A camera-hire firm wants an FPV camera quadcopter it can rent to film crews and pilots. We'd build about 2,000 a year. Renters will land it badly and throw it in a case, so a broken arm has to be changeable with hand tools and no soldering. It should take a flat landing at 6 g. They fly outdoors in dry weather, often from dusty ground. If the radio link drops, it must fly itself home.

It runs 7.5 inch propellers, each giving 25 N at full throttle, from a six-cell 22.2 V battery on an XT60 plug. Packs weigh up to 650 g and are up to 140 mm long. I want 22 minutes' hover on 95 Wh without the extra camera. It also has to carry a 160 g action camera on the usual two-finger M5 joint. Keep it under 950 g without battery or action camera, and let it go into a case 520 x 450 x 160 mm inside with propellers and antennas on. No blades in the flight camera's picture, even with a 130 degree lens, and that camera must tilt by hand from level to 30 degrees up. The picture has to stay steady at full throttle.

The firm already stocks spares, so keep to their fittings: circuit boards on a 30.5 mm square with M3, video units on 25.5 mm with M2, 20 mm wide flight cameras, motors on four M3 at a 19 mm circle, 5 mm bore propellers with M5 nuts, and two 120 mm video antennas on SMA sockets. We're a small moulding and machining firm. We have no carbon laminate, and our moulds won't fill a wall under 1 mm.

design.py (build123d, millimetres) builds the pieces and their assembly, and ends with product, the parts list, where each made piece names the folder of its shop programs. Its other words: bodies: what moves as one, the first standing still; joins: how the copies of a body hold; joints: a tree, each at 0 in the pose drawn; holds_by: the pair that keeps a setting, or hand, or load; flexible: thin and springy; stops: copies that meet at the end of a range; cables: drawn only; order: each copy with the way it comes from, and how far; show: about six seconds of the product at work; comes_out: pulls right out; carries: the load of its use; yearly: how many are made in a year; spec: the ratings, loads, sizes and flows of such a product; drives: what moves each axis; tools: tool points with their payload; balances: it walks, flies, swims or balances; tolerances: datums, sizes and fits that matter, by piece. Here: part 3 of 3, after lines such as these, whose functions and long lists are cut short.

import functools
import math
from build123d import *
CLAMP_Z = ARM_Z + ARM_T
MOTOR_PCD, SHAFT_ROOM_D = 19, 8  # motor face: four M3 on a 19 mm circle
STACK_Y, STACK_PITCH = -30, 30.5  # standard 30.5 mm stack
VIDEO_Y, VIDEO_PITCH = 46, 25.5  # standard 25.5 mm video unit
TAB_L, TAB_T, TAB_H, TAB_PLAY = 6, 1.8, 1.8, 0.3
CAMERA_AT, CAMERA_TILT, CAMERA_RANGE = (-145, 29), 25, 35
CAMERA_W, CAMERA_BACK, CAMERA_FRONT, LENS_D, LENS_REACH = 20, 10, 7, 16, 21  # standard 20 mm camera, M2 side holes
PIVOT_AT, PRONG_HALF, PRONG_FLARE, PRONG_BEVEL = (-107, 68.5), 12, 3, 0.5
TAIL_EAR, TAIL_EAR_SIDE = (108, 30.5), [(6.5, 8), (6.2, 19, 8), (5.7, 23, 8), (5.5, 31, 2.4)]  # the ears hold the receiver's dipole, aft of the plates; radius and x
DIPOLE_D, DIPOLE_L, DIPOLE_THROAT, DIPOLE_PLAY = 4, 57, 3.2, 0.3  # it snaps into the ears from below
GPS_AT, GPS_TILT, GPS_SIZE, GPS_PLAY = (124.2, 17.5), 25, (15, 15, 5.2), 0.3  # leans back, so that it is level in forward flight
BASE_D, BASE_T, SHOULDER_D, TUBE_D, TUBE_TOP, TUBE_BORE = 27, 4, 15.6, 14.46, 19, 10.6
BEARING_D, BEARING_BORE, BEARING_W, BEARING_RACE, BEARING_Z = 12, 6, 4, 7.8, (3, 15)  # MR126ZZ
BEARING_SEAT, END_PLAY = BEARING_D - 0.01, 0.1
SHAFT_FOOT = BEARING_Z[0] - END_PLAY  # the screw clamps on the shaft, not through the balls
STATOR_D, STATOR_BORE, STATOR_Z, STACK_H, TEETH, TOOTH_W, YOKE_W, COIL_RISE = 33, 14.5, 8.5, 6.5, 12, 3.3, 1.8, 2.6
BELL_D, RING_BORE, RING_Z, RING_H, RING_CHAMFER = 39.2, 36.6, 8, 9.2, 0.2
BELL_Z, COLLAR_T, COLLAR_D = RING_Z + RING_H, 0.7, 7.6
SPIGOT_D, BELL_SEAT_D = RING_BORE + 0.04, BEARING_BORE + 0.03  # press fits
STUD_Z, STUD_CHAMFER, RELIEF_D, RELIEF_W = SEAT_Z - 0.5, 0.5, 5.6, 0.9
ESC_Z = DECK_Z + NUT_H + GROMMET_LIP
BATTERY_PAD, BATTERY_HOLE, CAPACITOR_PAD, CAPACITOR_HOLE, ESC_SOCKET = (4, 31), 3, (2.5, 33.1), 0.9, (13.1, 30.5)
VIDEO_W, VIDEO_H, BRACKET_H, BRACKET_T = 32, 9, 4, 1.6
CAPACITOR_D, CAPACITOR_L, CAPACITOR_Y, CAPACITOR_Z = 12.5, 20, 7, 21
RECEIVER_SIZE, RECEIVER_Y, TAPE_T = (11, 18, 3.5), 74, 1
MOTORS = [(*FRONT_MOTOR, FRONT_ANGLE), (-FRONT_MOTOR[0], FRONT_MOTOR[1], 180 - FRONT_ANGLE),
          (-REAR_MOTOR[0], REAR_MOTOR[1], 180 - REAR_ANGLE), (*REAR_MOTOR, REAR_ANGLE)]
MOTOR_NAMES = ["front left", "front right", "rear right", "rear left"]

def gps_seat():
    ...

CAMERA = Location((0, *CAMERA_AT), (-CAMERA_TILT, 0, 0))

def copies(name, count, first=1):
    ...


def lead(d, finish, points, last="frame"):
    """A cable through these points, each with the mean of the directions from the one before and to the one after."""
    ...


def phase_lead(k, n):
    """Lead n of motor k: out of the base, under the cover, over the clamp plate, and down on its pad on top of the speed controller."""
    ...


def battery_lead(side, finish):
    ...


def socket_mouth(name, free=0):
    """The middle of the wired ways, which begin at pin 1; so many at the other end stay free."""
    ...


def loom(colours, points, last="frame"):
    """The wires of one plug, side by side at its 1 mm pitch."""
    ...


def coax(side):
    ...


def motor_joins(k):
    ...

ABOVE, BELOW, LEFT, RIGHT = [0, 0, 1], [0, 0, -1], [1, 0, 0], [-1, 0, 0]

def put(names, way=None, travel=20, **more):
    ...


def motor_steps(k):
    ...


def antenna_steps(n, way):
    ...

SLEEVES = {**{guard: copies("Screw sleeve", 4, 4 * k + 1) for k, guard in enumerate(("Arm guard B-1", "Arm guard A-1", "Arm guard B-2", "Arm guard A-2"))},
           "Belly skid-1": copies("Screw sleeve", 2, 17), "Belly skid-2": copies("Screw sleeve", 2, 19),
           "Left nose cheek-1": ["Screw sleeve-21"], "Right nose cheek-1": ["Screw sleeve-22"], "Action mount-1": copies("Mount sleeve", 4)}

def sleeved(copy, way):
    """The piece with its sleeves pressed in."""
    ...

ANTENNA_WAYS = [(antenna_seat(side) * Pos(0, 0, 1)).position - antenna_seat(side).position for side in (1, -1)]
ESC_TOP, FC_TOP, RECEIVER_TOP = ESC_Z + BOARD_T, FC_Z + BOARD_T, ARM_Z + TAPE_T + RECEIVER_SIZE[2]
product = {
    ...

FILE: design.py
    "joins": [
        *[[copy, "Clamp plate-1", "press"] for copy in copies("Press nut", 8)], *[join for k in range(4) for join in motor_joins(k)],
        *[[f"{end} lead cover-{n}", f"{end} arm-{n}", "glue"] for end in ("Front", "Rear") for n in (1, 2)],  # on its four pegs, with neutral-cure silicone, which peels for a change of motor
        *[[sleeve, copy, "press"] for copy, sleeves in SLEEVES.items() for sleeve in sleeves],
        *[join for n, side in enumerate(("Left", "Right"), 1) for join in ([f"Camera insert-{n}", f"{side} cage plate-1", "press"], [f"{side} nose cheek-1", f"{side} cage plate-1", "snap"])],
        ["Satellite receiver-1", "Tail mount-1", "glue"],  # primed, with polyurethane adhesive
        ["Battery pad-1", "Top plate-1", "glue"], ["Receiver tape-1", "Main plate-1", "glue"], ["Receiver-1", "Receiver tape-1", "glue"],
        ["Capacitor-1", "Video bracket-1", "snap"],  # with a bead of silicone, which keeps the shaking off its leads
        ["Receiver antenna-1", "Tail mount-1", "snap"],
        ["Pivot nut-1", "Action mount-1", "press"],  # this only keeps the nut while the bolt is out; the pocket's flats and floor take its load
        *[[f"{tape} tape-{n}", f"Battery strap-{n}", "sew"] for tape in ("Loop", "Hook") for n in (1, 2)],  # each strap is also bar-tacked to itself round its buckle
        *[[copy, "Top plate-1", "tie"] for copy in copies("Battery strap", 2)],  # a slack loop round the plate, closed by hook on loop, that is pulled tight over a battery
    ],
    "joints": [
        *[{"name": f"{name} rotor", "type": "hinge", "on": "frame", "moves": f"{name} rotor", "at": [x, y, CLAMP_Z], "axis": [0, 0, 1]} for name, (x, y, _) in zip(MOTOR_NAMES, MOTORS)],
        {"name": "camera tilt", "type": "hinge", "on": "frame", "moves": "camera", "at": [0, *CAMERA_AT], "axis": [-1, 0, 0], "range": [-CAMERA_TILT, CAMERA_RANGE - CAMERA_TILT],
         "holds_by": ["Camera insert-1", "Flight camera-1"]},
        # The action camera, which isn't sold with the craft, tilts from 0 to 45 degrees on this bolt; the joint listed is the bolt's own, which clamps it
        {"name": "action camera pivot", "type": "screw", "on": "frame", "moves": "pivot bolt", "at": [0, *PIVOT_AT], "axis": [-1, 0, 0], "pitch": 0.8, "range": [0, 3600], "comes_out": True},
    ],
    "stops": [{"joint": "camera tilt", "at": at, "between": ["Flight camera-1", "Camera insert-1"]} for at in (-CAMERA_TILT, CAMERA_RANGE - CAMERA_TILT)],
    # 1300 rpm a volt is 0.0073 N m an ampere: 20.5 A lasting, 45 A at the peak, where the propeller lifts about 25 N at 21,500 rpm.
    "drives": [{"joint": f"{name} rotor", "by": [f"Motor stator-{k + 1}", f"Flux ring-{k + 1}"], "rated": 0.15, "peak": 0.33, "speed": 129000} for k, name in enumerate(MOTOR_NAMES)],
    "tools": [{"on": "Action mount-1", "at": [0, *PIVOT_AT], "payload_kg": 0.16}],
    "balances": True,
    # Rails
    #   VBAT  22.2 V (25.2 full): six-cell battery on the XT60, 12 AWG to the speed controller, capacitor and surge diode across its pads.
    #         The bridges step the voltage down, so the battery gives 10 A hovering, 48 A with all four motors at their lasting torque (14,500 rpm), and 165 A at the peak.
    #         As on all such craft there is no fuse: the flight controller reads the shunts, allows more than 60 A for 5 s in 30, and then holds the throttle back
    #   10 V  0.1 A, on the speed controller: twelve gate drivers; 3.3 V, 0.1 A: the four motor processors
    #   9 V   1 A, on the flight controller: video transmitter, and through it the camera
    #   5 V   1.5 A, on the flight controller: receiver, satellite receiver, buzzer; 3.3 V from it for processor and sensors
    # Loads
    #   motors       a bridge of six 40 V transistors each, 50 A for seconds, cooled by the air that runs through the bay from nose to tail; three 18 AWG leads;
    #                no encoder, the idle phase is sensed; braked by the bridge
    #   harness      eight wires: VBAT, two grounds, current, and four throttle signals that also report the speeds
    #   camera       its own coaxial lead to the video transmitter, which has five wires to the flight controller: 9 V, ground, and a two-way serial line with its own ground
    #                (the flight controller's camera socket and display chip serve the craft's analogue version, and stay free here)
    #   receiver     four wires to the flight controller; its arming switch stops the motors, and the plug isolates
    #   satellite    four wires to the flight controller, which flies the craft home when the link is lost: 5 V, ground and the serial pair on pins 1 to 4 of a six-way plug
    #                (pins 5 and 6 serve a compass, and stay free here)
    "cables": [
        *[phase_lead(k, n) for k in range(4) for n in range(3)], battery_lead(1, "red rubber"), battery_lead(-1, "black rubber"),
        *[lead(1.4, finish, [(side * CAPACITOR_PAD[0], y, z) for y, z in ((CAPACITOR_Y, CAPACITOR_Z), (4.6, 21.8), (3.3, 24.5), (STACK_Y + CAPACITOR_PAD[1], ESC_Z))])
          for side, finish in ((1, "red rubber"), (-1, "black rubber"))],
        *loom(["black", "yellow", *["white"] * 4, "black", "red"], [(ESC_SOCKET[0], STACK_Y + ESC_SOCKET[1], ESC_TOP + 2.9), (13, 0.8, 34.7), (12.9, 1.4, 35.8), (12.9, 5.9, 39.5), (12.8, 6.1, 42.2),
                                                                   (12.7, 4.3, 44.3), (12.6, 1.6, 44.4), (12.6, -2.4, 40.5), (12.5, -3.3, 40), socket_mouth("harness")]),  # its loop lets either plug be pulled with the stack built
        lead(2, "black rubber", [(-12, VIDEO_Y - VIDEO_W / 2, 22), (-13.5, 23, 26), (-13, 19, 37), (-7.5, 10, 45), (-3, -5, 47), (-3, -55, 46), (0, -78, 39), (4, -100, 30), (0, -122, 23),
                                 (CAMERA * Pos(0, CAMERA_BACK, 0)).position], "camera"),
        *loom(["brown", "green", "yellow", "black", "red"], [socket_mouth("video"), (1.5, 4, 39.5), (7.5, 17, 38), (11, 25, 27), (11, VIDEO_Y - VIDEO_W / 2, 22)]),
        *loom(["white", "yellow", "black", "red"], [socket_mouth("receiver"), (-7.5, 10, 39), (-9, 35, 34), (-9.5, 54, 29), (-5, 63, 27.5), (-2.5, 67.5, 23), (-2, RECEIVER_Y - 5, RECEIVER_TOP)]),
        *loom(["red", "black", "green", "white"], [socket_mouth("satellite", free=2), (10, -59, 40), (9.5, -61.5, 43), (9, -58, 46.3), (7.5, -45, 47), (7, 0, 47), (8, 18, 45), (10, 34, 38), (9.5, 47, 29.5),
                                                   (5, 59, 27.5), (2.5, 68, 26), (2.5, 80, 22.5), (2, 100, 22.5), (0, 110, 23), (gps_seat() * Pos(0, -GPS_SIZE[1] / 2, 1.5)).position]),
        lead(1.1, "black rubber", [(-2, RECEIVER_Y + 6, RECEIVER_TOP), (-2.5, 88, 21), (-2, 100, 27.5), (0, TAIL_EAR[0] - DIPOLE_D / 2, TAIL_EAR[1])]),
        coax(1), coax(-1),
    ],
    "order": [
        *[step for k in range(4) for step in motor_steps(k)],
        {"group": "clamp plate", "steps": [put("Clamp plate-1"), put(copies("Press nut", 8), ABOVE, 5), put(copies("Stack screw, thread lock", 4), BELOW, 32), put(copies("Stack nut", 4), ABOVE, 30)]},
        {"group": "speed controller", "steps": [put("Speed controller-1"), put(copies("Grommet", 4), ABOVE, 8)]},
        {"group": "flight controller", "steps": [put("Flight controller-1"), put(copies("Grommet", 4, 5), ABOVE, 8)]},
        {"group": "camera", "steps": [put(["Flight camera-1", "Camera lens-1"]), put("Camera insert-1", LEFT, 6), put("Camera insert-2", RIGHT, 6),
                                      put("Wave washer-1", LEFT, 12), put("Wave washer-2", RIGHT, 12), put("Camera screw, nylon patch-1", LEFT, 18), put("Camera screw, nylon patch-2", RIGHT, 18)]},
        *[sleeved(copy, BELOW) for copy in list(SLEEVES)[:6]], sleeved("Left nose cheek-1", LEFT), sleeved("Right nose cheek-1", RIGHT), sleeved("Action mount-1", ABOVE),
        *[{"group": f"arm screw {n}", "steps": [put(f"Arm screw, thread lock-{n}"), put(f"Arm washer-{n}", ABOVE, 16)]} for n in range(1, 9)],
        {"group": "nose", "steps": [put("Left cage plate-1"), put("@sleeved Left nose cheek-1", LEFT, 10), put("Nose bar-1", RIGHT, 5), put("Nose screw, thread lock-1", LEFT, 14),
                                    put("@camera", RIGHT, 8), put("Right cage plate-1", RIGHT, 8), put("@sleeved Right nose cheek-1", RIGHT, 10), put("Nose screw, thread lock-2", RIGHT, 14)]},

        {"group": "tail", "steps": [put("Tail mount-1"), put("Satellite receiver-1", Plane(gps_seat()).z_dir, 8),
                                    *[step for n, way in enumerate(ANTENNA_WAYS, 1) for step in antenna_steps(n, way)], put("Receiver antenna-1", BELOW, 20)]},
        # The two middle standoffs stay on the top plate, and come out with it, so the pad over their screws is never lifted
        {"group": "top plate", "steps": [put("Top plate-1"), put(copies("Standoff", 2, 3), BELOW, 12), put(copies("Deck screw, thread lock", 2), ABOVE, 12), put("Battery pad-1", ABOVE, 6), put(copies("Strap buckle", 2), ABOVE, 30),
                                         *[put(copies(name, 2), in_place="threaded") for name in ("Battery strap", "Loop tape", "Hook tape")]]},  # the tapes are sewn on beforehand, flat
        put("Main plate-1"), *[put(copy, ABOVE, 8) for copy in (*copies("Front arm", 2), *copies("Rear arm", 2))],  # in a fixture, whose pins enter the arms' shaft holes
        put("@clamp plate", ABOVE, 8), *[put(f"@arm screw {n}", BELOW, 18) for n in range(1, 9)],
        put([*copies("Standoff", 2), *copies("Standoff", 2, 5)], ABOVE, 12), put(copies("Frame screw, thread lock", 2), BELOW, 12),
        *[put(f"@sleeved {copy}", BELOW, 12) for copy in (*list(SLEEVES)[:4], "Belly skid-2")], put(copies("Skid screw, thread lock", 2, 3), BELOW, 16),
        *[put(f"@motor {n}", ABOVE, 8) for n in (1, 2, 3, 4)], put(copies("Motor screw, thread lock", 16), BELOW, 26),
        put("Video bracket-1", ABOVE, 45), put("Video transmitter-1", ABOVE, 45), put(copies("Video screw, thread lock", 4), BELOW, 14),
        put("Receiver tape-1", ABOVE, 45), put("Receiver-1", ABOVE, 45), put("@tail", ABOVE, 45), put("Battery plug-1", ABOVE, 15),
        # The capacitor is soldered to the speed controller on the bench, and goes in with it; then the leads of the battery plug and the motors are soldered on, from above
        put("Capacitor-1", ABOVE, 45), put("@speed controller", ABOVE, 35),
        put("@flight controller", ABOVE, 25), put(copies("Stack lock nut", 4), ABOVE, 15),
        put("@nose", ABOVE, 50), put(copies("Frame screw, thread lock", 4, 3), BELOW, 12),
        *[put(f"{name} side cover-1", path=[[0, 0, TAB_H + 0.3], [side * 1.6, 0, 0], [0, 0, 45]]) for name, side in (("Left", 1), ("Right", -1))],
        put([*copies("Front lead cover", 2), *copies("Rear lead cover", 2)], ABOVE, 40),
        put("@top plate", ABOVE, 50), put([*copies("Frame screw, thread lock", 2, 7), *copies("Plug screw, thread lock", 2)], ABOVE, 12),
        put("@sleeved Belly skid-1", BELOW, 12), put(copies("Skid screw, thread lock", 2), BELOW, 16),
        put("@sleeved Action mount-1", ABOVE, 10), put(copies("Nose screw, thread lock", 4, 3), ABOVE, 14),
        put("Pivot nut-1", LEFT, 6), put("Clamp washer-1", RIGHT, 5), put("Pivot bolt-1", RIGHT, 32),
        put([*copies("Anticlockwise propeller", 2), *copies("Clockwise propeller", 2)], ABOVE, 22), put(copies("Propeller lock nut", 4), ABOVE, 12),
    ],
    "show": [
        {"move": {"camera tilt": -CAMERA_TILT}, "seconds": 0.8},
        {"move": {"camera tilt": CAMERA_RANGE - CAMERA_TILT}, "seconds": 0.8},
        {"move": {f"{name} rotor": (720, -720)[k % 2] for k, name in enumerate(MOTOR_NAMES)}, "seconds": 1.6},
        {"move": {f"{name} rotor": (4320, -4320)[k % 2] for k, name in enumerate(MOTOR_NAMES)}, "seconds": 3, "steady": True},
    ],
    "tolerances": {
        "Motor base": {"general": "ISO 2768-fH", "features": [*[{"at": [BEARING_SEAT / 2, 0, z + BEARING_W / 2], "size": "JS7"} for z in BEARING_Z],
                                                              {"at": [TUBE_D / 2, 0, STATOR_Z + STACK_H / 2], "size": "js7"},
                                                              *[{"at": [TUBE_BORE / 2 + 0.3, 0, z], "place": 0.02} for z in (BEARING_Z[0] + BEARING_W, BEARING_Z[1])]]},
        "Motor shaft": {"general": "ISO 2768-fH", "features": [{"at": [BEARING_BORE / 2, 0, BEARING_Z[1]], "size": "h5"}, {"at": [BELL_SEAT_D / 2, 0, STUD_Z - 2], "size": "js5"},
                                                               {"at": [RELIEF_D / 2 - 0.5, 0, SHAFT_FOOT], "place": 0.02}, {"at": [COLLAR_D / 2 - 0.3, 0, TUBE_TOP], "place": 0.02}]},
        "Motor bell": {"general": "ISO 2768-fH", "features": [{"at": [BEARING_BORE / 2, 0, STUD_Z - 2], "size": "H7"}, {"at": [SPIGOT_D / 2, 0, BELL_Z - 1], "size": "js6"}]},
        "Flux ring": {"general": "ISO 2768-fH", "features": [{"at": [RING_BORE / 2, 0, BELL_Z - 1], "size": "H6"}]},
    },
    "carries": [{"on": ["Battery pad-1"], "newtons": 40}],  # a 650 g battery at 6 g
    "spec": {
        "grams": 725,
        "volts": 22.2, "watts": 205, "run_hours": 0.37,  # hovering, on a six-cell battery of 95 Wh
        "use": "outdoor", "rpm": 21500,
        "mates": [["Clamp plate-1", f"holes {STACK_PITCH}"], ["Front arm-1", f"PCD {MOTOR_PCD}"], ["Motor shaft-1", "M5"]],
        "loads": [{"on": f"Motor base-{k + 1}", "newtons": 25, "way": ABOVE} for k in range(4)],  # full thrust
    },
}
